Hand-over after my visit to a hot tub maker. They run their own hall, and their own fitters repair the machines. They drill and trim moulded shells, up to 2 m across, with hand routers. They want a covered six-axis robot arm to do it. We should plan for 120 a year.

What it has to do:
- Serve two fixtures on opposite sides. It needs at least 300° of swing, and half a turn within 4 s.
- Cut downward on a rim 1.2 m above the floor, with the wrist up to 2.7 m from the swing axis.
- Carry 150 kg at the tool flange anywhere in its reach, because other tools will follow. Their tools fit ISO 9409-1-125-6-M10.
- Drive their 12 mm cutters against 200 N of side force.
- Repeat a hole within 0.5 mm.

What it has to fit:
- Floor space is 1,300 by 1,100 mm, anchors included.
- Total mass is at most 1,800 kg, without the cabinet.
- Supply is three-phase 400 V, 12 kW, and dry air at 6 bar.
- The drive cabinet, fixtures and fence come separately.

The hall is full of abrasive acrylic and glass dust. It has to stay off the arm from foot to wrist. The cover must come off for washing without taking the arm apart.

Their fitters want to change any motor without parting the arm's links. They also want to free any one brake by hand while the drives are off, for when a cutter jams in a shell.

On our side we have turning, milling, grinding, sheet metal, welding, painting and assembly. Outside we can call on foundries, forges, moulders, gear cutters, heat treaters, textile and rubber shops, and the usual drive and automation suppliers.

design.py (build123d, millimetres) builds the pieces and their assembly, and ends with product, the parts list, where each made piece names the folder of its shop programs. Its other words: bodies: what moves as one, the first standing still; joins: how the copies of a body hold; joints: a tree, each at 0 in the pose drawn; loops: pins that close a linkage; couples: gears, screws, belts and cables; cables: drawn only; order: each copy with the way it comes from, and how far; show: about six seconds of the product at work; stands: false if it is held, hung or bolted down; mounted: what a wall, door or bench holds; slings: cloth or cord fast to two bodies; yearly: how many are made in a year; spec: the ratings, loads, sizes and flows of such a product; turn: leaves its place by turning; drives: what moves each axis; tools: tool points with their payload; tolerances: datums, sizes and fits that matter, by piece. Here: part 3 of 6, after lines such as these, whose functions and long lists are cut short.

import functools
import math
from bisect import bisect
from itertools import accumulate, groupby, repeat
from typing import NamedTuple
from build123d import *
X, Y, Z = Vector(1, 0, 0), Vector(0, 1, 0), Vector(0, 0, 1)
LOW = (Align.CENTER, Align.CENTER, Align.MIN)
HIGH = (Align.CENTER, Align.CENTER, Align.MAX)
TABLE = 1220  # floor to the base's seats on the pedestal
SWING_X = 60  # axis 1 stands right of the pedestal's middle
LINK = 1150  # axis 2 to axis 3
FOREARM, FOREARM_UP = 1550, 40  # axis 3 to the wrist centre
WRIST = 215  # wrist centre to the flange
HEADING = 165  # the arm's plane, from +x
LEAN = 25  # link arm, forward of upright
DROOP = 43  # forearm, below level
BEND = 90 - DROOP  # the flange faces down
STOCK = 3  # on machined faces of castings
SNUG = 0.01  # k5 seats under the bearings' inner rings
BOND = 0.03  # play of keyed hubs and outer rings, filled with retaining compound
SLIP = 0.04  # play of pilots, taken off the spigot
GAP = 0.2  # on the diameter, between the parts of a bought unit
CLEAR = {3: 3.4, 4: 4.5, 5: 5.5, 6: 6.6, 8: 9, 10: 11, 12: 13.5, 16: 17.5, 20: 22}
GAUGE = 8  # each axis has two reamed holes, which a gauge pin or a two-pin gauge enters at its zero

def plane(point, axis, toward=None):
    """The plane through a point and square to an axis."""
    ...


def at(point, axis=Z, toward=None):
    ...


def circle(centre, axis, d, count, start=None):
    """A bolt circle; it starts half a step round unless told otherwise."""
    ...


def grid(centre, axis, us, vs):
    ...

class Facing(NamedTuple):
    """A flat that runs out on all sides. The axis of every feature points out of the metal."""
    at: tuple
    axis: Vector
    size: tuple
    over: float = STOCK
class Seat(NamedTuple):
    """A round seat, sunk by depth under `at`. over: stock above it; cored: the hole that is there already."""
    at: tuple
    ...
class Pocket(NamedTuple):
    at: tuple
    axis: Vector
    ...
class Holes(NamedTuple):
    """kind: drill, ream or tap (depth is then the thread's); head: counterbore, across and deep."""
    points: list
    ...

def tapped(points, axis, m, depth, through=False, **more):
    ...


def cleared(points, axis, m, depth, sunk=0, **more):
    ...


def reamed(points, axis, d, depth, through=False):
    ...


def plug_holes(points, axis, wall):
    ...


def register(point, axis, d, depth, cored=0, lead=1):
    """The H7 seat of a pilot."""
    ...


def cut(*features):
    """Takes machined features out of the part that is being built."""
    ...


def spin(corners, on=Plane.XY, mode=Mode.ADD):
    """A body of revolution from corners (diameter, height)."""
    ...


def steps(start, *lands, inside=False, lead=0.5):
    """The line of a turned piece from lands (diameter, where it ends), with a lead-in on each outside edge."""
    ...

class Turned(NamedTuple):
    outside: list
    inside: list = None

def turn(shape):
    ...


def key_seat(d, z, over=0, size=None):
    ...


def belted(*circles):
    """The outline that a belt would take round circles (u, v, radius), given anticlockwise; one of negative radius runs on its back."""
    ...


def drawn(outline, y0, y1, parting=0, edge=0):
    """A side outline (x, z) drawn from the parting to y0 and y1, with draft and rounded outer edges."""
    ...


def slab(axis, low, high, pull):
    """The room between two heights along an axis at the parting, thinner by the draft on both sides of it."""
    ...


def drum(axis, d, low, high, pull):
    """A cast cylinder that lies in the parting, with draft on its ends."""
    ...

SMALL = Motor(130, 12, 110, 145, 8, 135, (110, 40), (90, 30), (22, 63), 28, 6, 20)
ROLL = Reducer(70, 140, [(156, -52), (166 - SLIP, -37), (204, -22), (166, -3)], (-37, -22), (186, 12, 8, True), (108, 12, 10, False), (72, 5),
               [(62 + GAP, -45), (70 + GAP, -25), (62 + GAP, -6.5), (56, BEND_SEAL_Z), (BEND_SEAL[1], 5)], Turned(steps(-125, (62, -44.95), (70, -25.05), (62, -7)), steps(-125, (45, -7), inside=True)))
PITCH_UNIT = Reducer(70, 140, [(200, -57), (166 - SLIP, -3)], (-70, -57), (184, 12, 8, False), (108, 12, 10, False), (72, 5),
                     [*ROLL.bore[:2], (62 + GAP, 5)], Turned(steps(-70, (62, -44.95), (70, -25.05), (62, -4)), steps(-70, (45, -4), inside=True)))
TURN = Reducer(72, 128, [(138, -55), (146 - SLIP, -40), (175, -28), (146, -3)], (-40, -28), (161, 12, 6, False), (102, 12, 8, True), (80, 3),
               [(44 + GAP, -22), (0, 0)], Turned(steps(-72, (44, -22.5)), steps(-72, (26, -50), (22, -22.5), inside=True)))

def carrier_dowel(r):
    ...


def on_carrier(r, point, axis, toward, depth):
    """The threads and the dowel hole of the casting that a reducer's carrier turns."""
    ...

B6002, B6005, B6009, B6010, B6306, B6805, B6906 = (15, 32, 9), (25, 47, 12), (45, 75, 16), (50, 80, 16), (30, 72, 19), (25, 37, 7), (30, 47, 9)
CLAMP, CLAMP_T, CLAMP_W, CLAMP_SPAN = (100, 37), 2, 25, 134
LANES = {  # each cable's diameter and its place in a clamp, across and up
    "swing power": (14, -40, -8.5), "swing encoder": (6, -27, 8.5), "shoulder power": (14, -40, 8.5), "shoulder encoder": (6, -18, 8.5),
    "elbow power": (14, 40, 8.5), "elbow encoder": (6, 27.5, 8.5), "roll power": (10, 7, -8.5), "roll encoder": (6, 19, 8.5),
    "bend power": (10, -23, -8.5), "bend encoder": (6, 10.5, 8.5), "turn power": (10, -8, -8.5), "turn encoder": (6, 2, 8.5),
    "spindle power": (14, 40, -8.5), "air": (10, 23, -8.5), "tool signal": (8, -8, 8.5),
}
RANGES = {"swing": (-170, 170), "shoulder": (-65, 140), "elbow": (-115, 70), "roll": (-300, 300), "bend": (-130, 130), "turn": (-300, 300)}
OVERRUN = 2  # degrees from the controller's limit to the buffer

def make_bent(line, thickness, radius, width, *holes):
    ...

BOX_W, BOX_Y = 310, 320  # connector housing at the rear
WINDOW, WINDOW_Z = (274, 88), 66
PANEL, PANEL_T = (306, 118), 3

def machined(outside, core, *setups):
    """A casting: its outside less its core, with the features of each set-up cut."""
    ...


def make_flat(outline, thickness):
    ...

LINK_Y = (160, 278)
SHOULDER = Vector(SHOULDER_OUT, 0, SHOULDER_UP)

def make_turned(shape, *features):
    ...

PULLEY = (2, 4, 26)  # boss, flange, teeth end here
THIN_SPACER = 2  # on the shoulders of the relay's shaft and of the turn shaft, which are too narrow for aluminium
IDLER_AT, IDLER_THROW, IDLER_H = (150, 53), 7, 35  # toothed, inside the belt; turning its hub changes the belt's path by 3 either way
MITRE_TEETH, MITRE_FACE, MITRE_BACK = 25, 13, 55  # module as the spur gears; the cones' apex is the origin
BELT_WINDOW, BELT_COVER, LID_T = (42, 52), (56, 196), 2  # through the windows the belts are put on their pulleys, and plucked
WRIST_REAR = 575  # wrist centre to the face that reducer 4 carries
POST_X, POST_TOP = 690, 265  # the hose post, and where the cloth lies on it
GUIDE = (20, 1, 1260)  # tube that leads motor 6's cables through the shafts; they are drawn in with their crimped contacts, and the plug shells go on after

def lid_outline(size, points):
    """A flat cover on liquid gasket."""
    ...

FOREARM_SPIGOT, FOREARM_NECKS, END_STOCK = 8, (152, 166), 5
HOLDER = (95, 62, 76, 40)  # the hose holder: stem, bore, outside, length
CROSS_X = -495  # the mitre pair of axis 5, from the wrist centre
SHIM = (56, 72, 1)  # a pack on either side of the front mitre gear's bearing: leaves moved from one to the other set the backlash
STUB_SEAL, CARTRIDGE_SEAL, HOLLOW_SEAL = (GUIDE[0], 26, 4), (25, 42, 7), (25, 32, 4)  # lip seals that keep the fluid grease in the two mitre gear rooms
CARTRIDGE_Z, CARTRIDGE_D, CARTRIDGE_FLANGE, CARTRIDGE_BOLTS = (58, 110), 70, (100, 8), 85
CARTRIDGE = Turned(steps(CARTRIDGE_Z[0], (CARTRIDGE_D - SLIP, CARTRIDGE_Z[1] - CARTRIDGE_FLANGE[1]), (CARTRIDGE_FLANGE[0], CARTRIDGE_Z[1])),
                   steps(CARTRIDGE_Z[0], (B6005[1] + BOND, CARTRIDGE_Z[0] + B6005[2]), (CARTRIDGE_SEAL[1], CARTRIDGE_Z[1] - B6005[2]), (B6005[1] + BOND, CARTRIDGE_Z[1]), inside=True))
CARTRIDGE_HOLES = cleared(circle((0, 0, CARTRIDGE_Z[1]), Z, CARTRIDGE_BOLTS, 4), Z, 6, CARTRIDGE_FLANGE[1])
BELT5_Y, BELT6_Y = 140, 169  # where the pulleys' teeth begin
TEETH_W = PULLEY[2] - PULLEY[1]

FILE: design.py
PINION_SHAFT = Turned(steps(26, (22 - BOND, MITRE_BACK), (30, CARTRIDGE_Z[0]), (25 + SNUG, CARTRIDGE_Z[1] + 1), (24.8, BELT5_Y - PULLEY[1] - THIN_SPACER), (22 - BOND, BELT5_Y + TEETH_W - 1), lead=0.3))
CARTRIDGE_SEAL_Z = CARTRIDGE_Z[0] + B6005[2] + 2  # the shafts are induction-hardened and ground where their seals run
PINION_KEYS = [key_seat(22, 42), key_seat(22, BELT5_Y + 8)]
PINION_THREAD = tapped([(0, 0, PINION_SHAFT.outside[-1][1])], Z, 6, 17)
BEND_Y = 60  # output face of reducer 5
HOLLOW_Z = (BEND_Y + 10, BELT5_Y + TEETH_W)
HOLLOW_SHAFT = Turned(steps(HOLLOW_Z[0], (45 - BOND, BEND_Y + PITCH_UNIT.length), (52, BELT5_Y - PULLEY[1]), (45 - BOND, HOLLOW_Z[1])),
                      steps(HOLLOW_Z[0], (HOLLOW_SEAL[1], HOLLOW_Z[1] - B6805[2]), (B6805[1] + BOND, HOLLOW_Z[1]), inside=True))
HOLLOW_KEYS = [key_seat(45, 105), key_seat(45, BELT5_Y + 2, over=4)]
HOLLOW_SEAL_Z = HOLLOW_Z[1] - B6805[2] - HOLLOW_SEAL[2] - 2
TAIL_Y = -54  # shoulder of the far bearing of the shaft on axis 5
TURN_SHAFT = Turned(steps(TAIL_Y - B6002[2], (15 + SNUG, TAIL_Y), (19, 26), (22 - BOND, MITRE_BACK), (24.8, HOLLOW_Z[1] - 18), (25 + SNUG, BELT6_Y - PULLEY[1] - THIN_SPACER), (22 - BOND, BELT6_Y + TEETH_W - 1), lead=0.3))
TURN_KEYS = [key_seat(22, 42), key_seat(22, BELT6_Y + 8)]
TURN_END_THREAD = tapped([(0, 0, TURN_SHAFT.outside[-1][1])], Z, 6, 17)
SHAFT_WASHER = (6.4, 18, 1.6)  # ISO 7093
TURN_THREAD = tapped([(0, 0, TAIL_Y - B6002[2])], -Z, 6, 14)


def make_cartridge():
    return make_turned(CARTRIDGE, CARTRIDGE_HOLES)


def make_pinion_shaft():
    return make_turned(PINION_SHAFT, *PINION_KEYS, PINION_THREAD)


def make_hollow_shaft():
    return make_turned(HOLLOW_SHAFT, *HOLLOW_KEYS)


def make_turn_shaft():
    return make_turned(TURN_SHAFT, *TURN_KEYS, TURN_THREAD, TURN_END_THREAD)


# ---------------------------------------------------------------- wrist: x forward, y along axis 5 toward the belts, from the wrist centre
HEAD_R, NECK_R, TAIL_R, CHEEK_R = 122, 106, 78, 70
FORK, FORK_X = 95, -210
CHEEK_Y, FLOOR_Y, RIM_Y, RIM = -122, 130, 204, 14
MOTOR6_X, PARTITION = -296, (-458, -444)
WRIST_BACK = Vector(-WRIST_REAR, 0, 0)
SLIDE, SLIDE_T, SLIDE_X = (200, 166), 8, -315  # plate that carries motor 6 and tensions its belt
SLIDE_POINTS = grid((SLIDE_X, FLOOR_Y, 0), Y, (-80, 10), (-74, 74))
FLOOR_T = 18
MOTOR_WINDOW = Pocket((-313, FLOOR_Y, 0), Y, (178, SMALL.flange + 4), 12, FLOOR_T + 1)  # milled, so that motor 6's flange slides in it
IDLER = Vector(-IDLER_AT[0], FLOOR_Y, IDLER_AT[1])
COVER_T, GASKET_T = 5, 1
HAND_HOLE, HAND_COVER, HAND_AT = (96, 96), (128, 128), Vector(-390, -97, 0)  # over the plugs of motor 6
HAND_POINTS = [(x, z) for x in (-55, 55) for z in (-55, 55)]
WRIST_PLUGS = [Vector(CROSS_X, -86, z) for z in (-22, 22)]  # axis 4 turns both up to fill, and both down to drain
# The stop of axis 5 is a flanged pin in a boss of the cheek. The drive's peak torque strikes it with 23 kN: 160 MPa of bending in its stem, 90 MPa at the mouth of its bore.
STOP_AT, STOP_BOSS, STOP_SHANK, STOP_STEM, STOP_FLANGE, STOP_BOLTS = Vector(-110, -137, 0), 72, 40, (30, 32), (64, 6), 52
STOP_SHANK_L = -FORK - STOP_AT.Y
STOP_SLEEVE = (STOP_STEM[0] - 1, 50, STOP_STEM[1])
STOP_PIN = Turned(steps(-STOP_FLANGE[1], (STOP_FLANGE[0], 0), (STOP_SHANK - SLIP, STOP_SHANK_L), (STOP_STEM[0], STOP_SHANK_L + STOP_STEM[1])))
STOP_PIN_HOLES = cleared(circle((0, 0, -STOP_FLANGE[1]), -Z, STOP_BOLTS, 4), -Z, 6, STOP_FLANGE[1])
BEND_GAUGE = 52


def tray_outline(inset=0):
    return belted((0, 0, HEAD_R - inset), (-400, 0, NECK_R - inset), (-495, 0, TAIL_R - inset), (-400, 0, NECK_R - inset))


def cover_points():
    rim = tray_outline(RIM / 2 + 4).wire()
    start = rim.param_at_point((HEAD_R - RIM / 2 - 4, 0, 0))
    return [Vector(round(p.X, 1), RIM_Y, round(p.Y, 1)) for p in (rim @ ((start + k / 16) % 1) for k in range(16))]


COVER_POINTS = cover_points()
BEND_SEAT = BEND_Y - PITCH_UNIT.flange[1]
CARTRIDGE_SEAT = CARTRIDGE_Z[1] - CARTRIDGE_FLANGE[1]
WRIST_NEAR = [
    Facing((-230, RIM_Y, 0), Y, (720, 250)),
    Pocket((SLIDE_X, FLOOR_Y, 0), Y, (SLIDE[0] + 12, SLIDE[1] + 2), 12, 0, STOCK),
    Seat((0, BEND_SEAT, 0), Y, 202, 0, FLOOR_Y + STOCK - BEND_SEAT, 158), register((0, BEND_SEAT, 0), Y, 166, BEND_SEAT - FORK + 1, 158),
    Seat((CROSS_X, CARTRIDGE_SEAT, 0), Y, CARTRIDGE_FLANGE[0] + 4, 0, FLOOR_Y + STOCK - CARTRIDGE_SEAT, 64), Seat((CROSS_X, CARTRIDGE_SEAT, 0), Y, CARTRIDGE_D, 25, cored=64, lead=1),
    tapped(circle((0, BEND_SEAT, 0), Y, PITCH_UNIT.case_ring[0], 12), Y, 8, BEND_SEAT - FORK, True),
    tapped(circle((CROSS_X, CARTRIDGE_SEAT, 0), Y, CARTRIDGE_BOLTS, 4), Y, 6, 14), tapped(SLIDE_POINTS, Y, 6, FLOOR_T, True), tapped(COVER_POINTS, Y, 5, 13),
    Seat(IDLER + X * IDLER_THROW, Y, 58, 0, STOCK), tapped([IDLER + X * IDLER_THROW], Y, 10, 24), MOTOR_WINDOW,
]
WRIST_FAR = [Seat((0, CHEEK_Y, 0), -Y, 2 * CHEEK_R + 2, 0, STOCK, 76), Seat((0, CHEEK_Y, 0), -Y, 84, -CHEEK_Y - FORK + 1, cored=76, lead=1), tapped(circle((0, CHEEK_Y, 0), -Y, 104, 4), -Y, 8, 16),
             reamed([(BEND_GAUGE, CHEEK_Y, 0)], -Y, GAUGE, -CHEEK_Y - FORK, True), Seat(STOP_AT, -Y, STOP_BOSS + 2, 0, STOCK), Seat(STOP_AT, -Y, STOP_SHANK, STOP_SHANK_L + 1, lead=1),
             Pocket(HAND_AT, -Y, (HAND_COVER[0] + 4, HAND_COVER[1] + 4), 12, 0, 6), Pocket(HAND_AT, -Y, HAND_HOLE, 12, 14), tapped([HAND_AT + Vector(x, 0, z) for x, z in HAND_POINTS], -Y, 5, 15),
             tapped(circle(STOP_AT, -Y, STOP_BOLTS, 4), -Y, 6, 16), *[Seat(p, -Y, 26, 0, 9) for p in WRIST_PLUGS], plug_holes(WRIST_PLUGS, -Y, 26)]
WRIST_END = [Seat(WRIST_BACK, -X, 176, 0, END_STOCK, 62), Seat(WRIST_BACK, -X, B6306[1] + BOND, ROLL.spigot[1] + 2 * SHIM[2] + B6306[2], cored=62, lead=1), Seat(WRIST_BACK, -X, 68, 36, cored=62),
             *on_carrier(ROLL, WRIST_BACK, -X, Y, 28), Holes([(PARTITION[0], 0, 0)], -X, GUIDE[0] + 0.03, PARTITION[1] - PARTITION[0], "ream", True)]
WRIST_GAUGE = reamed([WRIST_BACK + Vector(11, -73, 0)], -Y, GAUGE, 8)


def wrist_outside():
    far = belted((0, 0, CHEEK_R), (-250, 0, NECK_R - 4), (-400, 0, NECK_R - 4), (-495, 0, TAIL_R - 2), (-400, 0, NECK_R - 4), (-250, 0, NECK_R - 4))
    with BuildSketch() as end:
        with Locations((-WRIST_REAR - END_STOCK, 0)):
            RectangleRounded(110, 2 * TAIL_R + 4, 10, align=(Align.MIN, Align.CENTER))
    with BuildSketch() as flats:  # for the vise
        RectangleRounded(130, 2 * HEAD_R + 4, 8)
    with BuildPart() as fork:
        add(drawn(far, CHEEK_Y - STOCK, 0, edge=10))
        with BuildSketch():
            Polygon((-700, -200), (-74, -200), (-74, CHEEK_Y - STOCK), (-260, -104), (-450, -100), (-700, -50), align=None)
        extrude(amount=200, both=True, mode=Mode.SUBTRACT)
        add(drawn(end.sketch, -TAIL_R, 0))
        spin([(0, 0), (STOP_BOSS, 0), (STOP_BOSS - 3, STOP_SHANK_L + STOCK), (0, STOP_SHANK_L + STOCK)], plane((STOP_AT.X, -FORK, 0), -Y))
        spin([(400, -600), (146, -600), (146, -555), (280, -440), (400, -440)], plane((0, 0, 0), X), Mode.SUBTRACT)
        add([drawn(outline, 0, RIM_Y + STOCK) for outline in (tray_outline(), flats.sketch, end.sketch)])
        extrude(Plane.XZ.offset(-RIM_Y - STOCK) * tray_outline(RIM + 4), RIM_Y - FLOOR_Y, dir=-Y, taper=1, mode=Mode.SUBTRACT)
    return fork.part


def wrist_core():
    with BuildPart() as core:
        with BuildSketch():
            with Locations((FORK_X, 0)):
                RectangleRounded(380, 2 * FORK, 12, align=(Align.MIN, Align.CENTER))
        extrude(amount=HEAD_R + 25, both=True)
        spin([(0, CHEEK_Y - 30), (76, CHEEK_Y - 30), (76, 0), (158, 0), (158, FLOOR_Y + 25), (0, FLOOR_Y + 25)], plane((0, 0, 0), Y))
        for x0, half, y0, y1 in ((PARTITION[1], 82, -84, FLOOR_Y - FLOOR_T), (MOTOR_WINDOW.at[0] - MOTOR_WINDOW.size[0] / 2 + STOCK, MOTOR_WINDOW.size[1] / 2 - STOCK, 0, FLOOR_Y + 25)):
            with BuildSketch(Plane.XZ.offset(-y0)):
                with Locations((x0, 0)):
                    RectangleRounded(FORK_X - 16 - x0, 2 * half, 8, align=(Align.MIN, Align.CENTER))
            extrude(amount=y1 - y0, dir=Y)
        spin([(0, -60), (74, -60), (74, 78), (64, 78), (64, FLOOR_Y + 25), (0, FLOOR_Y + 25)], plane((CROSS_X, 0, 0), Y))
        spin([(0, -630), (62, -630), (62, -540), (74, -540), (74, PARTITION[0]), (0, PARTITION[0])], plane((0, 0, 0), X))
    return core.part


def make_wrist_housing():
    return machined(wrist_outside(), wrist_core(), WRIST_NEAR, WRIST_FAR, WRIST_END, [WRIST_GAUGE])


def make_stop_pin():
    return make_turned(STOP_PIN, STOP_PIN_HOLES)


def cover_outline(gasket=False):
    with BuildSketch() as outline:
        add(tray_outline(4))
        if gasket:
            add(tray_outline(RIM + 4), mode=Mode.SUBTRACT)
        with Locations(*[(p.X, p.Z) for p in COVER_POINTS]):
            Circle(CLEAR[5] / 2, mode=Mode.SUBTRACT)
    return outline.sketch


def make_wrist_cover():
    return make_flat(cover_outline(), COVER_T)


def make_hand_hole_cover():
    return make_flat(lid_outline(HAND_COVER, HAND_POINTS), LID_T)


def make_cover_gasket():
    return make_flat(cover_outline(gasket=True), GASKET_T)


SLIDE_THREADS = tapped(circle((MOTOR6_X - SLIDE_X, 0, SLIDE_T), Z, SMALL.bolts, 4), Z, 8, SLIDE_T, True)


def slide_outline():
    with BuildSketch() as outline:
        RectangleRounded(*SLIDE, 12)
        with Locations((MOTOR6_X - SLIDE_X, 0)):
            Circle(SMALL.pilot / 2 + 0.2, mode=Mode.SUBTRACT)
        with Locations(*[(p.X - SLIDE_X, p.Z) for p in SLIDE_POINTS]):
            SlotOverall(15, 7, mode=Mode.SUBTRACT)
    return outline.sketch


def make_motor_slide():
    with BuildPart() as slide:
        extrude(slide_outline(), SLIDE_T)
        cut(SLIDE_THREADS)
    return slide.part

TILT_Y, TILT_R = (-92, BEND_Y), 78
FLANGE_T = 25
TURN_X = WRIST - FLANGE_T  # output face of reducer 6
NOSE = Vector(TURN_X + TURN.flange[0], 0, 0)
TRUNNION_L = TILT_Y[0] + B6010[2] - CHEEK_Y
TRUNNION = Turned(steps(-8, (122, 0), (84 - SLIP, -CHEEK_Y - FORK - 2), (58, TILT_Y[0] - CHEEK_Y), (B6010[0] - BOND, TRUNNION_L)))  # it slides into its bearing, so that no press force goes through the balls
TRUNNION_HOLES = cleared(circle((0, 0, -8), -Z, 104, 4), -Z, 8, 8)
TRUNNION_GAUGE = cleared([(BEND_GAUGE, 0, -8)], -Z, GAUGE, 8)
TAIL_CAP, TAIL_CAP_Y = (47, 7), TILT_Y[0] + B6010[2] + 2  # a sealing cap closes the gear room of axis 6 behind the turn shaft's tail
# The two foremost threads for reducer 5's carrier end in the gear room: their screws go in with thread sealant.
TILT_NEAR = [Seat((0, BEND_Y, 0), Y, 176, 0, 16, 66), Seat((0, BEND_Y, 0), Y, PITCH_UNIT.spigot[0], 22, cored=66, lead=1), *on_carrier(PITCH_UNIT, (0, BEND_Y, 0), Y, X, 23)]
TILT_FAR = [Facing((0, TILT_Y[0], 0), -Y, (170, 170), 5), Seat((0, TILT_Y[0], 0), -Y, B6010[1] + BOND, B6010[2], lead=1), Seat((0, TILT_Y[0] + B6010[2], 0), -Y, 70, 2),
            Seat((0, TAIL_CAP_Y, 0), -Y, *TAIL_CAP, lead=0.5), Seat((0, TAIL_CAP_Y + TAIL_CAP[1], 0), -Y, B6002[1] + BOND, TAIL_Y - TAIL_CAP_Y - TAIL_CAP[1], lead=0.5),
            Holes([(0, TAIL_Y, 0)], -Y, 25, 8, through=True), reamed([(BEND_GAUGE, TILT_Y[0], 0)], -Y, GAUGE, 10)]
TILT_PLUGS = [Vector(4 - TILT_R, y, 0) for y in (-40, 12)]
TILT_BACK = [*[Seat(p, -X, 26, 0, 4) for p in TILT_PLUGS], plug_holes(TILT_PLUGS, -X, 35)]
TILT_GAUGE = reamed([(NOSE.X - 12, 0, -TURN.case[2][0] / 2)], -Z, GAUGE, 8)
TILT_NOSE = [Facing(NOSE, X, (190, 190), 5), register(NOSE, X, 146, 17, 134), Seat(NOSE - X * 17, X, 140, NOSE.X - 17 - CARTRIDGE_Z[1] - 6, cored=134),
             Seat((CARTRIDGE_SEAT, 0, 0), X, CARTRIDGE_FLANGE[0] + 4, 0, 14, 64), Seat((CARTRIDGE_SEAT, 0, 0), X, CARTRIDGE_D, 25, cored=64, lead=1),
             tapped(circle(NOSE, X, TURN.case_ring[0], 12), X, 6, 15), tapped(circle((CARTRIDGE_SEAT, 0, 0), X, CARTRIDGE_BOLTS, 4), X, 6, 14)]


def make_trunnion():
    return make_turned(TRUNNION, TRUNNION_HOLES, TRUNNION_GAUGE)


def make_tail_cap():
    d, wide = TAIL_CAP
    with BuildPart() as cap:
        spin([(0, 0), (d, 0), (d, wide - 0.5), (d - 1, wide), (d - 4, wide), (d - 4, 1.5), (0, 1.5)])
    return cap.part


def tilt_outside():
    """Parted at z = 0."""
    free = 180 - RANGES["bend"][1] - OVERRUN - math.degrees(math.asin(STOP_SLEEVE[1] / 2 / -STOP_AT.X))
    corner = Vector(10 - STOP_AT.X, 0).rotate(Axis.Z, free)
    with BuildPart() as sector:  # its two flanks meet the stop of axis 5
        with BuildSketch(Plane.XZ):
            Polygon((0, 0), (corner.X, -corner.Y), (corner.X + 25, 0), (corner.X, corner.Y), align=None)
        extrude(amount=FORK)
        add(slab(Y, TILT_Y[0] + 1, -40, Z), mode=Mode.INTERSECT)
    with BuildPart() as tilt:
        add(sector.part)
        spin([(0, 0), (116, 0), (124, 84), (TURN.case[2][0], 112), (TURN.case[2][0], NOSE.X + END_STOCK), (0, NOSE.X + END_STOCK)], plane((0, 0, 0), X))
        add(slab(X, -100, NOSE.X + END_STOCK, Z), mode=Mode.INTERSECT)
        add(drum(Y, 2 * TILT_R, TILT_Y[0] - END_STOCK, BEND_Y + END_STOCK, Z))
    return tilt.part


def tilt_core():
    with BuildPart() as core:
        spin([(0, TAIL_Y + 7), (80, TAIL_Y + 7), (80, 32), (66, 40), (66, 110), (0, 110)], plane((0, 0, 0), Y))
        spin([(0, 0), (74, 0), (74, 78), (64, 78), (64, CARTRIDGE_Z[1] + 6), (134, CARTRIDGE_Z[1] + 6), (134, 200), (0, 200)], plane((0, 0, 0), X))
    return core.part


def make_tilt_housing():
    return machined(tilt_outside(), tilt_core(), TILT_NEAR, TILT_FAR, TILT_NOSE, TILT_BACK, [TILT_GAUGE])


# Tool flange: ISO 9409-1-125-6-M10
FLANGE_D, FLANGE_BOLTS, FLANGE_PILOT = 160, 125, 80
FLANGE = Turned(steps(0, (FLANGE_D, FLANGE_T), lead=1), steps(0, (TURN.spigot[0], TURN.spigot[1]), (25, FLANGE_T - 6), (FLANGE_PILOT, FLANGE_T), inside=True))
FLANGE_PIN = circle((0, 0, FLANGE_T), Z, FLANGE_BOLTS, 1, 0)
FLANGE_HOLES = [tapped(circle((0, 0, FLANGE_T), Z, FLANGE_BOLTS, 6), Z, 10, FLANGE_T, True), Holes(FLANGE_PIN, Z, 10, 12, "ream"),
                cleared(circle((0, 0, FLANGE_T), Z, *TURN.carrier_ring[:2]), Z, TURN.carrier_ring[2], FLANGE_T, 9)]
FLANGE_DOWEL = carrier_dowel(TURN)._replace(axis=-Z)
TOOL_DOWEL = (10, 22)  # the pilot centres the tool, and this diamond pin, set with retaining compound, only clocks it
FLANGE_GAUGE = reamed([(FLANGE_D / 2, 0, 7)], X, GAUGE, 7)
CUFF_X, CUFF_D, CUFF_T, CUFF_ARC = (WRIST - 65, WRIST - 35), 175, 2.5, 357  # the jacket's hem band, round reducer 6; its ends stay apart, so that it can be drawn tight
CUFF_GRIP = 0.3  # its clamp squeezes it by this much on the diameter, from either side


def make_tool_flange():
    return make_turned(FLANGE, *FLANGE_HOLES, FLANGE_DOWEL, FLANGE_GAUGE)


def make_cuff_clamp(seat):
    d = seat + 2 * (CUFF_T - CUFF_GRIP)
    with BuildPart() as clamp:
        spin([(d, 0), (d + 1.6, 0), (d + 1.6, 9), (d, 9)])
        with Locations((0, d / 2 + 0.4, 0)):
            Box(20, 9, 9, align=(Align.CENTER, Align.MIN, Align.MIN))
    return clamp.part


def make_cuff(d, ends):
    with BuildPart() as cuff:
        with BuildSketch(Plane.XZ):
            with Locations(((d - CUFF_GRIP) / 2, 0)):
                Rectangle(CUFF_T, ends[1] - ends[0], align=Align.MIN)
        revolve(axis=Axis.Z, revolution_arc=CUFF_ARC)
    return cuff.part


# ---------------------------------------------------------------- tool: x forward, z up, from the flange
STEM_D, STEM_L, STEM_FLANGE = 100, 190, 16
STEM = Turned(steps(-5, (FLANGE_PILOT - SLIP, 0), (FLANGE_D, STEM_FLANGE), (STEM_D, STEM_L), lead=1), [(50, -5), (50, 150), (0, 150), (0, STEM_L)])
STEM_TOP = [cleared(circle((0, 0, 0), -Z, FLANGE_BOLTS, 6), -Z, 10, STEM_FLANGE), Holes([p - Z * FLANGE_T for p in FLANGE_PIN], -Z, 10, STEM_FLANGE, "ream", True)]
STEM_END = [tapped(circle((0, 0, STEM_L), Z, 70, 4), Z, 10, 24)]
RAKE = 16  # the spindle leans back, with its nose forward
BRACKET_T, BRACKET_R, BRACKET_W, BRACKET_X, BRACKET_LEGS = 15, 20, 110, (-85, 62), (205, 130)
BRACKET_Z = -STEM_L - BRACKET_T / 2
RAKED = Pos(BRACKET_X[0], 0, BRACKET_Z) * Rot(0, -RAKE, 0)  # z up along the spindle, from the bracket's rear corner
FRONT_LEG = (BRACKET_X[1] - BRACKET_X[0]) * math.cos(math.radians(RAKE)) + BRACKET_T / 2
SPINDLE_W, SPINDLE_Z, NOSE_D, NOSE_Z, COLLET_Z, CUTTER = 120, (-250, 10), 80, -300, -340, (12, 75)
COLLET = [(25, COLLET_Z), (32, COLLET_Z + 6), (32, COLLET_Z + 8), (23, COLLET_Z + 40)]
SPINDLE_X = -BRACKET_T / 2 - SPINDLE_W / 2
SPINDLE_POINTS = [(-BRACKET_T / 2 - SPINDLE_W, y, z) for y in (-42, 42) for z in (-55, -155)]
GUARD_T, GUARD_H, GUARD_TOP = 3, 300, 88
GUARD = [(-96, 90), (-208, 90), (-208, -(SPINDLE_W + GUARD_T) / 2), (65, -(SPINDLE_W + GUARD_T) / 2)]
GUARD_POINTS = [(SPINDLE_X + x, -SPINDLE_W / 2, z) for x in (-40, 40) for z in (-20, -190)]
GUSSET_T = 8  # this plate ties the bracket's legs together, and carries the regulator and the distributor
GUSSET = [(-BRACKET_T / 2, -34), (-BRACKET_T / 2, -205), (52, -222), (88, -168), (FRONT_LEG, -168), (FRONT_LEG, -72)]
GUSSET_POINTS = [(0, -80), (0, -185), (FRONT_LEG - BRACKET_T / 2, -112), (FRONT_LEG - BRACKET_T / 2, -135)]
SIDE_Y = BRACKET_W / 2 + GUSSET_T
REGULATOR, REGULATOR_AT, DIAL = (46, 50, 32), (105, -122), (30, 14)  # for the spindle's sealing air, with its gauge
DISTRIBUTOR, DISTRIBUTOR_AT = (44, 84, 32), (40, -88)  # for the signal leads, with three M12 plugs
SIDE_SCREWS = {REGULATOR: [(-16, -18), (16, 18)], DISTRIBUTOR: [(-12, 28), (12, -33)]}
M12_PLUG, M12_PLACES = (15, 24), [(9, 24), (0, 0), (-9, -24)]
MANIFOLD, VALVE_Z = (22, 100, 62), -97
SLICE, SLICE_PITCH = (32, 19, 56), 21  # three solenoid valves on the manifold
FITTING, FITTING_PLACES = (13, 16), (-20, 0, 20)  # push-in, for 6 mm tube
SILENCER, SILENCER_LEAN, SILENCER_AT = (56, 160), 37, (FRONT_LEG + 12, 0, VALVE_Z + 28)
SENSOR, SENSOR_AT, SENSOR_EAR = (96, 90, 68), Vector(FRONT_LEG + 2, 0, -208), (14, 36)
SENSOR_PLUG = SENSOR_AT + Vector(32, 12, SENSOR[2] / 2 + M12_PLUG[1] / 2)
MANIFOLD_HOLES = cleared([(FRONT_LEG + MANIFOLD[0], y, VALVE_Z + 10) for y in (-40, 40)], X, 6, MANIFOLD[0], 7)
SENSOR_HOLES = cleared([(FRONT_LEG + SENSOR_EAR[0], y, -154) for y in (-32, 32)], X, 6, SENSOR_EAR[0])
TERMINAL_BOX, TERMINAL_X, TERMINAL_Z, CABLE_GLAND = (76, 44, 48), SPINDLE_X + 12, -152, (30, 30)  # on the spindle's side
FIN_PITCH, FIN_GROOVE, FIN_Z = 12, (5, 4), (-225, -12)  # cooling ribs
TIP = Vector(SPINDLE_X, 0, COLLET_Z - CUTTER[1] + 25)


def make_tool_stem():
    return make_turned(STEM, *STEM_TOP, *STEM_END)


def bracket_line():
    down = Vector(math.sin(math.radians(RAKE)), -math.cos(math.radians(RAKE)))
    rear, front = (Vector(x, BRACKET_Z) for x in BRACKET_X)
    return [rear + down * BRACKET_LEGS[0], rear, front, front + down * BRACKET_LEGS[1]]


def bracket_holes():
    """In the bracket's own frame, where y is up."""
    own = Plane(Rot(-90, 0, 0) * RAKED)
    return [cleared([(p.X, -STEM_L, p.Y) for p in STEM_END[0].points], Y, 10, BRACKET_T),
            tapped([own.from_local_coords((-BRACKET_T / 2, y, z)) for _, y, z in SPINDLE_POINTS], -own.x_dir, 8, BRACKET_T, True),
            tapped([own.from_local_coords((FRONT_LEG, y, z)) for _, y, z in MANIFOLD_HOLES.points + SENSOR_HOLES.points], own.x_dir, 6, BRACKET_T, True),
            tapped([own.from_local_coords((x, BRACKET_W / 2, z)) for x, z in GUSSET_POINTS], own.y_dir, 6, 14)]


GUARD_HOLES = cleared([(x, y - GUARD_T, z - GUARD_TOP + GUARD_H / 2) for x, y, z in GUARD_POINTS], -Y, 6, GUARD_T)
SPINDLE_HOLES = cleared(SPINDLE_POINTS, -X, 8, SPINDLE_W, 9)
SPINDLE_THREADS = tapped(GUARD_POINTS, -Y, 6, 14)
SPINDLE_PLUG = Vector(TERMINAL_X + TERMINAL_BOX[0] / 2 + CABLE_GLAND[1], SPINDLE_W / 2 + TERMINAL_BOX[1] - 20, TERMINAL_Z)


def make_spindle_bracket():
    return make_bent(bracket_line(), BRACKET_T, BRACKET_R, BRACKET_W, *bracket_holes())


def make_chip_guard():
    return make_bent(GUARD, GUARD_T, GUARD_T, GUARD_H, GUARD_HOLES)


def make_spindle():
    with BuildPart() as spindle:
        with BuildSketch(Plane.XY.offset(SPINDLE_Z[0])):
            with Locations((SPINDLE_X, 0)):
                RectangleRounded(SPINDLE_W, SPINDLE_W, 8)
        extrude(amount=SPINDLE_Z[1] - SPINDLE_Z[0])
        spin([(0, NOSE_Z), (NOSE_D - 8, NOSE_Z), (NOSE_D, NOSE_Z + 4), (NOSE_D, SPINDLE_Z[0]), (0, SPINDLE_Z[0])], plane((SPINDLE_X, 0, 0), Z))
        spin([(0, NOSE_Z), (40 + GAP, NOSE_Z), (40 + GAP, -200), (57, -200), (57, -40), (0, -40)], plane((SPINDLE_X, 0, 0), Z), Mode.SUBTRACT)
        with Locations(*[(SPINDLE_X + k * FIN_PITCH, SPINDLE_W / 2, FIN_Z[0]) for k in range(-4, 5)]):
            Box(FIN_GROOVE[0], 2 * FIN_GROOVE[1], FIN_Z[1] - FIN_Z[0], align=LOW, mode=Mode.SUBTRACT)
        with BuildSketch(plane((TERMINAL_X, SPINDLE_W / 2 - FIN_GROOVE[1], TERMINAL_Z), Y)):
            RectangleRounded(TERMINAL_BOX[0], TERMINAL_BOX[2], 8)
        extrude(amount=TERMINAL_BOX[1] + FIN_GROOVE[1])
        chamfer(spindle.faces().sort_by(Axis.Y)[-1].edges(), 3)
        with BuildSketch(plane(SPINDLE_PLUG - X * CABLE_GLAND[1], X, Z)):
            RegularPolygon(CABLE_GLAND[0] / 2, 6, major_radius=False)
        extrude(amount=8, both=True)
        spin([(0, -CABLE_GLAND[1]), (CABLE_GLAND[0] - 2, -CABLE_GLAND[1]), (CABLE_GLAND[0] - 2, -6), (CABLE_GLAND[0] - 10, 0), (0, 0)], plane(SPINDLE_PLUG, X))
        cut(SPINDLE_HOLES, SPINDLE_THREADS)
    return spindle.part


def make_spindle_rotor():
    """Its nose has the 8 degree taper and the M40 x 1.5 thread of ER32."""
    with BuildPart() as rotor:
        turn(Turned(steps(COLLET_Z + 8, (40, -199.9), (56, -40.1))))
        spin([(0, COLLET_Z + 8), *COLLET[-2:], (0, COLLET[-1][1])], mode=Mode.SUBTRACT)
    return rotor.part


def make_collet():
    with BuildPart() as collet:
        turn(Turned(COLLET, [(CUTTER[0] - 0.02, COLLET[0][1]), (CUTTER[0] - 0.02, COLLET[-1][1])]))
        with Locations((0, 0, COLLET_Z)), PolarLocations(0, 3):
            Box(40, 1, 32, align=LOW, mode=Mode.SUBTRACT)
    return collet.part


def make_collet_nut():
    with BuildPart() as nut:
        turn(Turned(steps(COLLET_Z, (50, COLLET_Z + 23)), [*COLLET[:2], (40, COLLET[1][1]), (40, COLLET_Z + 23)]))
        with PolarLocations(25, 6):
            Box(5, 5, 1000, mode=Mode.SUBTRACT)
    return nut.part


def make_cutter():
    d, long = CUTTER
    with BuildPart() as cutter:
        Cylinder(d / 2, long, align=LOW)
        with PolarLocations(d / 2 - 0.5, 2):
            Cylinder(d / 3.4, 32, align=LOW, mode=Mode.SUBTRACT)
    return cutter.part


def side_holes(size):
    """Of a unit on the gusset, in the gusset's frame: x forward, y up; it stands on z = 0 and points to -z."""
    return cleared([(x, y, -size[2]) for x, y in SIDE_SCREWS[size]], -Z, 4, size[2], 8)


GUSSET_HOLES = cleared([(x, y, 0) for x, y in GUSSET_POINTS], -Z, 6, GUSSET_T)
GUSSET_THREADS = tapped([(x + u, y + v, 0) for size, (x, y) in ((REGULATOR, REGULATOR_AT), (DISTRIBUTOR, DISTRIBUTOR_AT)) for u, v in SIDE_SCREWS[size]], -Z, 4, GUSSET_T, True)


def gusset_outline():
    with BuildSketch() as outline:
        Polygon(*GUSSET, align=None)
        fillet(outline.vertices(), 6)
    return outline.sketch


def make_tool_gusset():
    with BuildPart() as gusset:
        extrude(gusset_outline(), GUSSET_T)
        cut(GUSSET_HOLES, GUSSET_THREADS)
    return gusset.part


def fitting(point, axis, size=FITTING):
    """A push-in fitting or a round plug, with its collar."""
    d, long = size
    spin([(0, -2), (d, -2), (d, long - 5), (d - 4, long - 5), (d - 4, long - 3), (d - 1, long - 3), (d - 1, long), (0, long)], plane(point, axis))


def make_regulator():
    with BuildPart() as regulator:
        Box(*REGULATOR, align=HIGH)
        chamfer(regulator.edges().filter_by(Axis.Z), 3)
        spin([(0, 0), (DIAL[0], 0), (DIAL[0], DIAL[1]), (DIAL[0] - 4, DIAL[1]), (DIAL[0] - 4, DIAL[1] - 1), (0, DIAL[1] - 1)], plane((0, 0, -REGULATOR[2]), -Z))
        spin([(0, 0), (20, 0), (20, 6), (26, 6), (24, 26), (0, 26)], plane((0, REGULATOR[1] / 2, -REGULATOR[2] / 2), Y))  # its knob
        fitting((REGULATOR[0] / 2, 0, -REGULATOR[2] / 2), X)
        fitting((0, -REGULATOR[1] / 2, -REGULATOR[2] / 2), -Y)
        cut(side_holes(REGULATOR))
    return regulator.part


def make_distributor():
    with BuildPart() as box:
        Box(*DISTRIBUTOR, align=HIGH)
        fillet(box.edges().filter_by(Axis.Z), 6)
        for x, y in M12_PLACES:
            fitting((x, y, -DISTRIBUTOR[2]), -Z, M12_PLUG)
        cut(side_holes(DISTRIBUTOR))
    return box.part


def make_air_valve():
    """A manifold with its solenoid valves, its fittings and its slanted exhaust silencer."""
    (d, long), front = SILENCER, FRONT_LEG + MANIFOLD[0]
    with BuildPart() as valve:
        with Locations((FRONT_LEG + MANIFOLD[0] / 2, 0, VALVE_Z)):
            Box(*MANIFOLD)
        with Locations(*[(front + SLICE[0] / 2, k * SLICE_PITCH, VALVE_Z) for k in (-1, 0, 1)]):
            Box(*SLICE)
        chamfer(valve.edges().filter_by(Axis.Y).group_by(Axis.X)[-1], 7)
        for k, z in zip((-1, 0, 1), FITTING_PLACES):
            fitting((FRONT_LEG + MANIFOLD[0] / 2, MANIFOLD[1] / 2, VALVE_Z + z), Y)
            fitting((front + SLICE[0], k * SLICE_PITCH, VALVE_Z - 12), X)
        spin([(0, -4), (18, -4), (18, 22), (34, 22), (34, 36), (d - 6, 44), (d - 6, 52), (d, 54), (d, 66), (d - 3, 66), (d - 3, long - 8), (d, long - 8), (d, long + 6), (d - 8, long + 13), (d - 26, long + 17), (0, long + 17)],
             plane(SILENCER_AT, Z.rotate(Axis.Y, SILENCER_LEAN), Y))
        cut(MANIFOLD_HOLES)
    return valve.part


def make_sensor():
    """It hangs under the bracket's front leg by its ear, and looks down through a purged window."""
    with BuildPart() as sensor:
        with Locations(SENSOR_AT):
            Box(*SENSOR)
        fillet(sensor.edges().filter_by(Axis.Z), 16)
        chamfer(sensor.edges().filter_by(Plane.XY), 4)
        with Locations((FRONT_LEG + SENSOR_EAR[0] / 2, 0, SENSOR_AT.Z + SENSOR[2] / 2)):
            Box(SENSOR_EAR[0], SENSOR[1] - 10, SENSOR_EAR[1], align=LOW)
        fitting(SENSOR_PLUG - Z * M12_PLUG[1], Z, M12_PLUG)
        fitting(SENSOR_AT + Vector(-26, SENSOR[1] / 2, 2), Y, (12, 6))  # its teach button
        for k in (-1, 0, 1):
            fitting(SENSOR_AT + Vector(SENSOR[0] / 2, k * SLICE_PITCH, 18), X)
        cut(SENSOR_HOLES, Pocket(SENSOR_AT - Z * SENSOR[2] / 2, -Z, (60, 30), 6, 3), Pocket(SENSOR_AT + Vector(10, SENSOR[1] / 2, 0), Y, (36, 44), 4, 1))
    return sensor.part


# ---------------------------------------------------------------- where the links stand
ON_FLOOR = Location()
ON_BASE = Pos(SWING_X, 0, TABLE)
ON_COLUMN = ON_BASE * Rot(0, 0, HEADING)
ON_LINK = ON_COLUMN * Pos(SHOULDER) * Rot(0, LEAN, 0)
ON_FOREARM = ON_LINK * Pos(0, 0, LINK) * Rot(0, DROOP - LEAN, 0)
ON_WRIST = ON_FOREARM * Pos(FOREARM, 0, FOREARM_UP) * Rot(180, 0, 0)
ON_TILT = ON_WRIST * Rot(0, -BEND, 0)
ON_TOOL = ON_TILT * at((WRIST, 0, 0), -X, -Z)
ON_SPINDLE = ON_TOOL * RAKED
ON_PANEL = ON_BASE * at((0, BOX_Y + PANEL_T, WINDOW_Z), Y, -X)


def spot(frame, point=(0, 0, 0)):
    return tuple((frame * Pos(point)).position)


def way(frame, direction=Z):
    return tuple(Vector(spot(frame, direction)) - frame.position)


# ---------------------------------------------------------------- cable ways
# The harness twists freely between its clamps in the base and on the column; each cable's place in the duct:
IN_DUCT = {
    "swing power": (-22, -14), "swing encoder": (-30, -3), "shoulder power": (-8, -26), "shoulder encoder": (4, -31),
    "elbow power": (8, 26), "elbow encoder": (-5, 29), "roll power": (4, -3), "roll encoder": (-4, 17),
    "bend power": (14, -21), "bend encoder": (-12, 10), "turn power": (18, -8), "turn encoder": (-20, 4),
    "spindle power": (24, 13), "air": (9, 9), "tool signal": (-9, -6),
}
CLAMP_MID = CLAMP[1] / 2
# The free loop beside motor 1, 1.2 m long; axis 2 draws it out and lays it round the hub: points and headings
SHOULDER_LOOP = [((-235, 128, 448), -X), ((-315, 128, 520), Z), ((-232, 128, 594), Vector(1, 0, 0.1)), ((130, 132, 700), Vector(1, 0, 0.55))]
ELBOW_CROSSING = 735  # up the link arm
# The free loop in the back of the hood, 0.86 m long; axis 3 draws it out round motor 5 and its plugs as the forearm rises
ELBOW_LOOP = [((-70, 55, ELBOW_CROSSING), Vector(-0.4, -1, 0)), ((-155, -35, ELBOW_CROSSING + 20), Vector(-1, -0.9, 0.5)), ((-265, -120, 920), Vector(0, -0.4, 1)), ((-150, -150, 1015), Vector(1, 0, 0.1))]
# A conduit's diameter, and where it leaves the jacket on the far side, facing back: along the forearm, and above its axis.
EYELETS, EYELET_Y = {"air": (44, 690, -48), "spindle power": (28, 665, 0), "tool signal": (26, 640, 38)}, -172
# From there the three lie in a bight of 900 mm of spare length, which axes 4 to 6 draw out through the holder and a shock cord draws back: its middle along the forearm, its plane, its middle's height
BIGHT = Vector(140, -235, 118)
ARCH = ((548, -150, 290), (0.55, 0.7, 0.35))  # the thick one, on its way to the holder
OVER_THE_SLEEVE = {"spindle power": ((545, -130, 268), (0.7, 0.7, 0.1)), "tool signal": ((470, -150, 262), (0.6, 0.7, 0.35))}
# The conduits as they hang, in the column's frame: the body that leads them, x, y, z. A cable tie holds the bundle at each of its points.
BUNDLE = [("forearm", 1805, 45, 1062), ("forearm", 1880, 150, 900), ("wrist", 1815, 248, 640), ("wrist", 1760, 235, 470), ("flange", 1760, 205, 290)]
TIE_R = 41
PROTECTOR, PROTECTOR_AT = (60, 30), ("forearm", 1770, 15, 1116)  # the wear ring of the thick conduit, where it passes over the wrist: across, long
CONDUITS = {  # before the bundle; its lane there; after it
    "air": ([("forearm", 1700, 0, 1215), PROTECTOR_AT], (0, -12), [("flange", 1825, 175, 180), ("flange", 1912, 150, 132), ("flange", 1995, 115, 160), ("flange", 2030, 108, 173)]),
    "spindle power": ([("forearm", 1535, 46, 1338), ("forearm", 1675, 50, 1185)], (16, 21), [("flange", 1790, 190, 165)]),
    "tool signal": ([("forearm", 1520, 78, 1328), ("forearm", 1640, 90, 1150)], (-15, 21), [("flange", 1830, 205, 140), ("flange", 1905, 185, 88), ("flange", 1995, 150, 138), ("flange", 2075, 135, 170)]),
}
LAST_TIE = at((1995, 130, 151), (1, -0.25, 0.5), (0.25, 1, 0))  # round the two that go on to the front of the tool
# From each conduit's end to its plug, in the spindle's frame
BARE_ENDS = {"air": [((205, 108, -50), (0.2, 0, -1)), ((FRONT_LEG + MANIFOLD[0] / 2, MANIFOLD[1] / 2 + FITTING[1], VALVE_Z + FITTING_PLACES[2]), -Y)],
             "spindle power": [((45, 165, -112), (0.8, -0.3, -0.5)), ((72, 118, -152), (0, -1, -0.4)), (SPINDLE_PLUG, -X)],
             "tool signal": [((228, 140, -85), (-0.3, 0.1, -1)), ((130, 158, -98), (-1, 0.1, 0.3)), ((DISTRIBUTOR_AT[0] + M12_PLACES[0][0], SIDE_Y + DISTRIBUTOR[2] + M12_PLUG[1], DISTRIBUTOR_AT[1] + M12_PLACES[0][1]), -Y)]}


def pin_on(body, frame, point, direction):
    return [body, spot(frame, point), way(frame, Vector(direction).normalized())]


def trunk(name, *stations):
    """A station: body, frame, point, the harness's direction there, and the way across it."""
    _, u, v = LANES[name]
    return [pin_on(body, frame, Vector(point) + Vector(across).normalized() * u + Vector(along).cross(Vector(across)).normalized() * v, along) for body, frame, point, along, across in stations]


def hung(start, stations):
    """On from a start through points of the column's frame, heading at each midway between the stretch before and the one after."""
    points = [Vector(start[1]), *(Vector(spot(ON_COLUMN, p)) for _, *p in stations)]
    stretches = [(b - a).normalized() for a, b in zip(points, points[1:])] + [Vector()]
    return [[body, tuple(p), tuple((a + b).normalized())] for (body, *_), p, a, b in zip(stations, points[1:], stretches, stretches[1:])]


def tied(k):
    """The frame of the bundle at its k-th tie."""
    before, here, after = (Vector(BUNDLE[min(max(k + step, 0), len(BUNDLE) - 1)][1:]) for step in (-1, 0, 1))
    return at(here, after - before, (after - before).cross(-Y))


def eyelet(name):
    """Its middle and its axis, in the forearm's frame."""
    _, x, up = EYELETS[name]
    return Vector(x, EYELET_Y, FOREARM_UP + up), Vector(-0.7, -0.7, 0).normalized()


def conduit(name):
    middle, out = eyelet(name)
    centre = BIGHT + Z * FOREARM_UP
    r = centre.Z - middle.Z
    way_ = [(middle - out * 30, out), (middle + out * 25, out), ((middle.X - 135, centre.Y, middle.Z), -X), (centre - Z * r, -X), (centre - X * r, Z), (centre + Z * r, X)]
    way_ += [ARCH, *[((POST_X + dx, 0, POST_TOP + CLOTH + HOLDER[0]), X) for dx in (-20, 25)]] if name == "air" else [OVER_THE_SLEEVE[name]]
    start, (before, lane, after) = [pin_on("forearm", ON_FOREARM, *pin) for pin in way_], CONDUITS[name]
    return start + hung(start[-1], [*before, *[(body, *spot(tied(k), lane)) for k, (body, *_) in enumerate(BUNDLE)], *after])


def jacket_eyelets():
    frame = ON_COLUMN.inverse() * ON_FOREARM
    holes = [(eyelet(name)[0] + eyelet(name)[1] * 70, eyelet(name)[1], d + 4, 140) for name, (d, *_) in EYELETS.items()] + [(Vector(POST_X, 0, POST_TOP + 10), Z, 13, 20)]
    return [Holes([spot(frame, p)], Vector(way(frame, axis)), d, depth, through=True) for p, axis, d, depth in holes]


# ---------------------------------------------------------------- jacket, in the column's frame
# It parts at axes 1 and 4, so that neither twists it: the ruffle stays on the base, under the skirt's hoop; skirt, hood and sleeve are sewn into one; the boot rolls with the wrist.
# Its gathers and tucks hold the length that axes 2, 3 and 5 draw out.
# The inner seam has 1730 mm of cloth from hem to strap, 1840 from strap to collar and 1650 along the boot; at the ends of the ranges they span 1420, 1700 and 1060.
CLOTH = 0.3
FACET = 1  # how far a flat facet may stray from the cloth
PAD, PAD_SIZE = 3, (70, 36)  # hook-and-loop pad
HEM, SKIRT_R, SKIRT_Z = 12, 328, 150  # a hoop of woven polyester boning, sewn into the skirt's hem, keeps it clear of the ruffle and of the stop of axis 1
COLLAR_D, COLLAR_X = ROLL.case[-1][0], (FOREARM - WRIST_REAR + ROLL.flange[1], FOREARM - WRIST_REAR - 10)  # the sleeve's hem band, round reducer 4
BOOT_X = (COLLAR_X[1] + 3, FOREARM - 140)  # along the forearm
CUFF_END = Vector(spot(ON_COLUMN.inverse() * ON_TILT, (CUFF_X[1], 0, 0)))
ALONG_FOREARM = Plane(ON_COLUMN.inverse() * ON_FOREARM * Pos(0, 0, FOREARM_UP))


def across_forearm(x, below, above, y=0):
    """The inner and the outer point of a ring that stands square to the forearm."""
    return (*ALONG_FOREARM.from_local_coords((x, 0, -below)), *ALONG_FOREARM.from_local_coords((x, y, above)))


def round_ring(r):
    return r, 0.5, 2, -r, 0.5, 2


# A ring: its point on the arm's inner side, on the outer side, and for the near and the far side: how far out, where between the two, how full.
RINGS = {
    "skirt": [
        (SKIRT_R, 0, SKIRT_Z, -SKIRT_R, 0, SKIRT_Z, *round_ring(SKIRT_R)),
        (SKIRT_R, 0, SKIRT_Z + HEM, -SKIRT_R, 0, SKIRT_Z + HEM, *round_ring(SKIRT_R)),
        (400, 20, 225, -405, -20, 225, 362, 0.52, 2.0, -370, 0.48, 2.1),
        (465, 130, 320, -415, -50, 320, 405, 0.64, 2.2, -355, 0.44, 2.5),
        (520, 110, 440, -412, -40, 440, 405, 0.45, 2.4, -360, 0.27, 2.7),
        (535, 100, 545, -410, -20, 545, 400, 0.38, 2.5, -360, 0.26, 2.9),
        (538, 120, 630, -335, -20, 630, 375, 0.31, 2.5, -350, 0.27, 2.8),
        (555, 160, 700, -145, 10, 700, 345, 0.31, 2.5, -270, 0.37, 2.2),
        (580, 190, 760, 60, 40, 780, 332, 0.34, 3.0, -170, 0.48, 2.1),
        (595, 200, 825, 180, 40, 880, 332, 0.37, 3.2, -95, 0.52, 2.2),
        (620, 205, 905, 235, 60, 975, 332, 0.37, 3.2, -60, 0.54, 2.2),
        (645, 195, 985, 232, 70, 1065, 332, 0.36, 3.3, -50, 0.52, 2.3),
        (682, 185, 1095, 245, 60, 1180, 330, 0.34, 3.5, -50, 0.48, 2.5)],
    "forearm": [
        (1095, 10, 1175, 1095, -10, 1808, 240, 0.5, 2.0, -170, 0.45, 2.2),
        (1165, 0, 1095, 1128, -10, 1790, 215, 0.5, 2.0, -170, 0.45, 2.1),
        (1262, 0, 965, 1165, -20, 1715, 180, 0.48, 2.0, -170, 0.45, 2.1),
        (1300, 0, 905, 1235, -20, 1580, 185, 0.45, 2.0, -170, 0.45, 2.0),
        (1325, 0, 870, 1330, -10, 1470, 180, 0.48, 2.0, -175, 0.48, 2.0),
        (1350, 0, 845, 1440, 0, 1330, 175, 0.48, 2.0, -190, 0.48, 2.1),
        (1375, 0, 825, 1550, 0, 1200, 175, 0.50, 2.1, -220, 0.5, 2.5),
        (*across_forearm(COLLAR_X[1], 208, 185), 172, 0.5, 2.1, -238, 0.53, 3.0)],
    "boot": [
        (*across_forearm(BOOT_X[0], 208, 185), 172, 0.5, 2.1, -238, 0.53, 3.0),
        (1550, 0, 710, 1765, -10, 1020, 175, 0.50, 2.1, -240, 0.54, 3.2),
        (1650, 0, 630, 1830, -30, 925, 170, 0.50, 2.2, -250, 0.54, 4.0),
        (1700, 0, 575, 1888, -50, 845, 172, 0.52, 2.4, -256, 0.57, 4.5),
        (*across_forearm(BOOT_X[1], 200, 150, -60), 175, 0.55, 2.5, -260, 0.58, 4.5)],
    "wrist": [
        (*across_forearm(BOOT_X[1], 200, 150, -60), 175, 0.55, 2.5, -260, 0.58, 4.5),
        (1762, -10, 470, 2035, -60, 715, 172, 0.56, 2.5, -264, 0.62, 4.2),
        (1790, -10, 430, 2098, -80, 652, 172, 0.58, 2.4, -270, 0.66, 4.0),
        (1812, -10, 398, 2116, -80, 555, 166, 0.58, 2.15, -275, 0.66, 4.0),
        (1845, 0, 390, 2082, -20, 445, 128, 0.52, 2.0, -215, 0.56, 2.6),
        (*(CUFF_END - X * 98), *(CUFF_END + X * 98), *round_ring(98))],
}
# The hood is drawn taut over the elbow's motors, in flat faces. Each of its rings runs from the inner seam over five corners to the outer seam, and over four on the far side.
HOOD_SEAM = 110
HOOD = [
    [(700, 1150), (718, 215, 1145), (700, 305, 1150), (590, 338, 1150), (470, 335, 1195), (320, 230, 1235), (285, 1250), (285, 10, 1250), (400, -80, 1235), (560, -85, 1195), (665, 25, 1160)],
    [(885, 1250), (880, 215, 1232), (835, 305, 1218), (632, 308, 1226), (528, 305, 1305), (400, 225, 1375), (348, 1400), (338, 0, 1410), (440, -135, 1390), (680, -150, 1310), (835, 0, 1260)],
    [(945, 1268), (975, 250, 1272), (915, 345, 1248), (665, 345, 1262), (535, 335, 1340), (410, 235, 1425), (352, 1455), (342, -10, 1480), (450, -165, 1470), (740, -170, 1360), (900, -15, 1278)],
    [(990, 1268), (1062, 345, 1385), (1014, 635, 1591), (827, 640, 1580), (649, 592, 1573), (500, 260, 1715), (462, 1810), (445, -40, 1840), (520, -180, 1740), (830, -180, 1440), (960, -30, 1285)],
    [(1025, 1250), (1072, 325, 1410), (1008, 612, 1668), (880, 600, 1700), (690, 520, 1700), (590, 230, 1870), (560, 1925), (530, -40, 1960), (610, -180, 1880), (900, -180, 1480), (1005, -35, 1272)],
    [(1055, 1235), (1078, 290, 1415), (1040, 470, 1675), (930, 430, 1760), (810, 330, 1840), (740, 200, 1915), (720, 1955), (690, -20, 2010), (735, -175, 1920), (975, -175, 1480), (1040, -40, 1248)],
    [(1090, 1212), (1090, 228, 1370), (1090, 245, 1530), (1090, 222, 1640), (1090, 185, 1715), (1090, 145, 1758), (1090, 1780), (1090, -20, 1815), (1090, -160, 1660), (1090, -175, 1350), (1090, -30, 1180)],
]
HOOD_ROWS, HOOD_COLUMNS = (2, 4, 1, 8, 2, 1, 3), (8, 10, 10, 14, 18, 10, 4, 4, 4, 4, 4)  # from the top gather to its first ring and on, and between its corners
HALF_COLUMNS = sum(HOOD_COLUMNS[:6]), sum(HOOD_COLUMNS[6:])
HOOD_TUCKS = {2: 80, 4: 80}  # ring, counted from the top gather: how deep it is tucked into the crook of the elbow
HOOD_ELASTIC = (2, 3, 5, 11)  # the ring that it draws in, from corner, to corner; the height of its puckers
STRAP_AT, STRAP, STRAP_R, STRAP_W, STRAP_T, STRAP_GAP = Vector(503, LINK_Y[1] + PAD - 100, 1055), (256, 200), 25, 20, 1.5, 1  # webbing round the link arm, inside the top gather
STRAP_PAD_X, LAP = 570, 105  # the skirt laps this far up inside the hood


class Course(NamedTuple):
    """A row of a panel, on ring s; sunk: how far it is drawn in on the inner, near, outer and far side; swell."""
    s: float
    sunk: tuple = None
    swell: int = 0


def plain(first, last, count):
    return [Course(first + (last - first) * k / count) for k in range(count + 1)]


def tucked(s, half, sunk):
    return [Course(s - half, sunk), Course(s + half, sunk)]

class Gathers(NamedTuple):
    first: float
    last: float
    count: int
    sunk: tuple
    lines: int  # of elastic, all round
    high: float  # the swags between them

    def courses(self, top=None):
        """top: how far the last gather is drawn in, if less than the others."""
        pitch = (self.last - self.first) / self.count
        valley = lambda n: Course(self.first + n * pitch, top if top and n > self.count - 1.5 else self.sunk)
        crest = lambda n: Course(self.first + n * pitch, None, math.ceil(n))
        return [course for k in range(self.count) for course in (valley(k + 0.07), crest(k + 0.26), crest(k + 0.68), valley(k + 0.93))]


class Panel(NamedTuple):
    seam: float  # the y of its two long seams
    columns: tuple  # near and far
    ends: tuple  # the squares to its two ends
    follows: tuple  # the links that its near and its far half mostly follow
    courses: list = None
    frame: Location = Location()


GATHERS = {"skirt": Gathers(7.55, 12, 11, (40, 32, 45, 40), 10, 20), "boot": Gathers(2.85, 3.96, 3, (42, 16, 20, 14), 8, 15), "wrist": Gathers(0.04, 3, 6, (56, 20, 16, 20), 8, 16)}
TOP_GATHER = (10, 14, 45, 20)  # shallower, to leave room for the strap
SLEEVE_TUCK = (80, 25, 25, 36)  # it hides the seam between hood and sleeve
PANELS = {
    "skirt": Panel(HOOD_SEAM, HALF_COLUMNS, (-Z, Z), ("column", "column"), [Course(0), *plain(1, 7.44, 27), Course(7.52, GATHERS["skirt"].sunk), *GATHERS["skirt"].courses(TOP_GATHER)]),
    "elbow": Panel(HOOD_SEAM, HALF_COLUMNS, (-Z, X), ("forearm", "forearm")),
    "forearm": Panel(40, (32, 24), (-X, ALONG_FOREARM.x_dir), ("forearm", "forearm"), [*tucked(0.015, 0.015, SLEEVE_TUCK), *plain(0.05, 1.96, 6), *tucked(2, 0.02, (115, 30, 0, 0)), *plain(2.04, 7, 20)]),
    "boot": Panel(-82, (32, 20), (-ALONG_FOREARM.x_dir, ALONG_FOREARM.x_dir), ("wrist", "wrist"), [*plain(0, 2.76, 8), Course(2.83, GATHERS["boot"].sunk), *GATHERS["boot"].courses(), Course(4, GATHERS["wrist"].sunk)], ALONG_FOREARM.location),
    "wrist": Panel(-82, (32, 20), (-ALONG_FOREARM.x_dir, -Z), ("tilt", "wrist"), [Course(0, GATHERS["wrist"].sunk), *GATHERS["wrist"].courses(), Course(3.05, GATHERS["wrist"].sunk), *plain(3.2, 5, 4)], ALONG_FOREARM.location),
}
# Where a panel's end is turned in flat: its first (0) or last (-1) row, the middle of its opening, and how wide that is.
OPENINGS = {"forearm": (-1, ALONG_FOREARM.from_local_coords(X * COLLAR_X[1]), COLLAR_D), "boot": (0, ALONG_FOREARM.from_local_coords(X * BOOT_X[0]), COLLAR_D + 8), "wrist": (-1, CUFF_END, CUFF_D)}
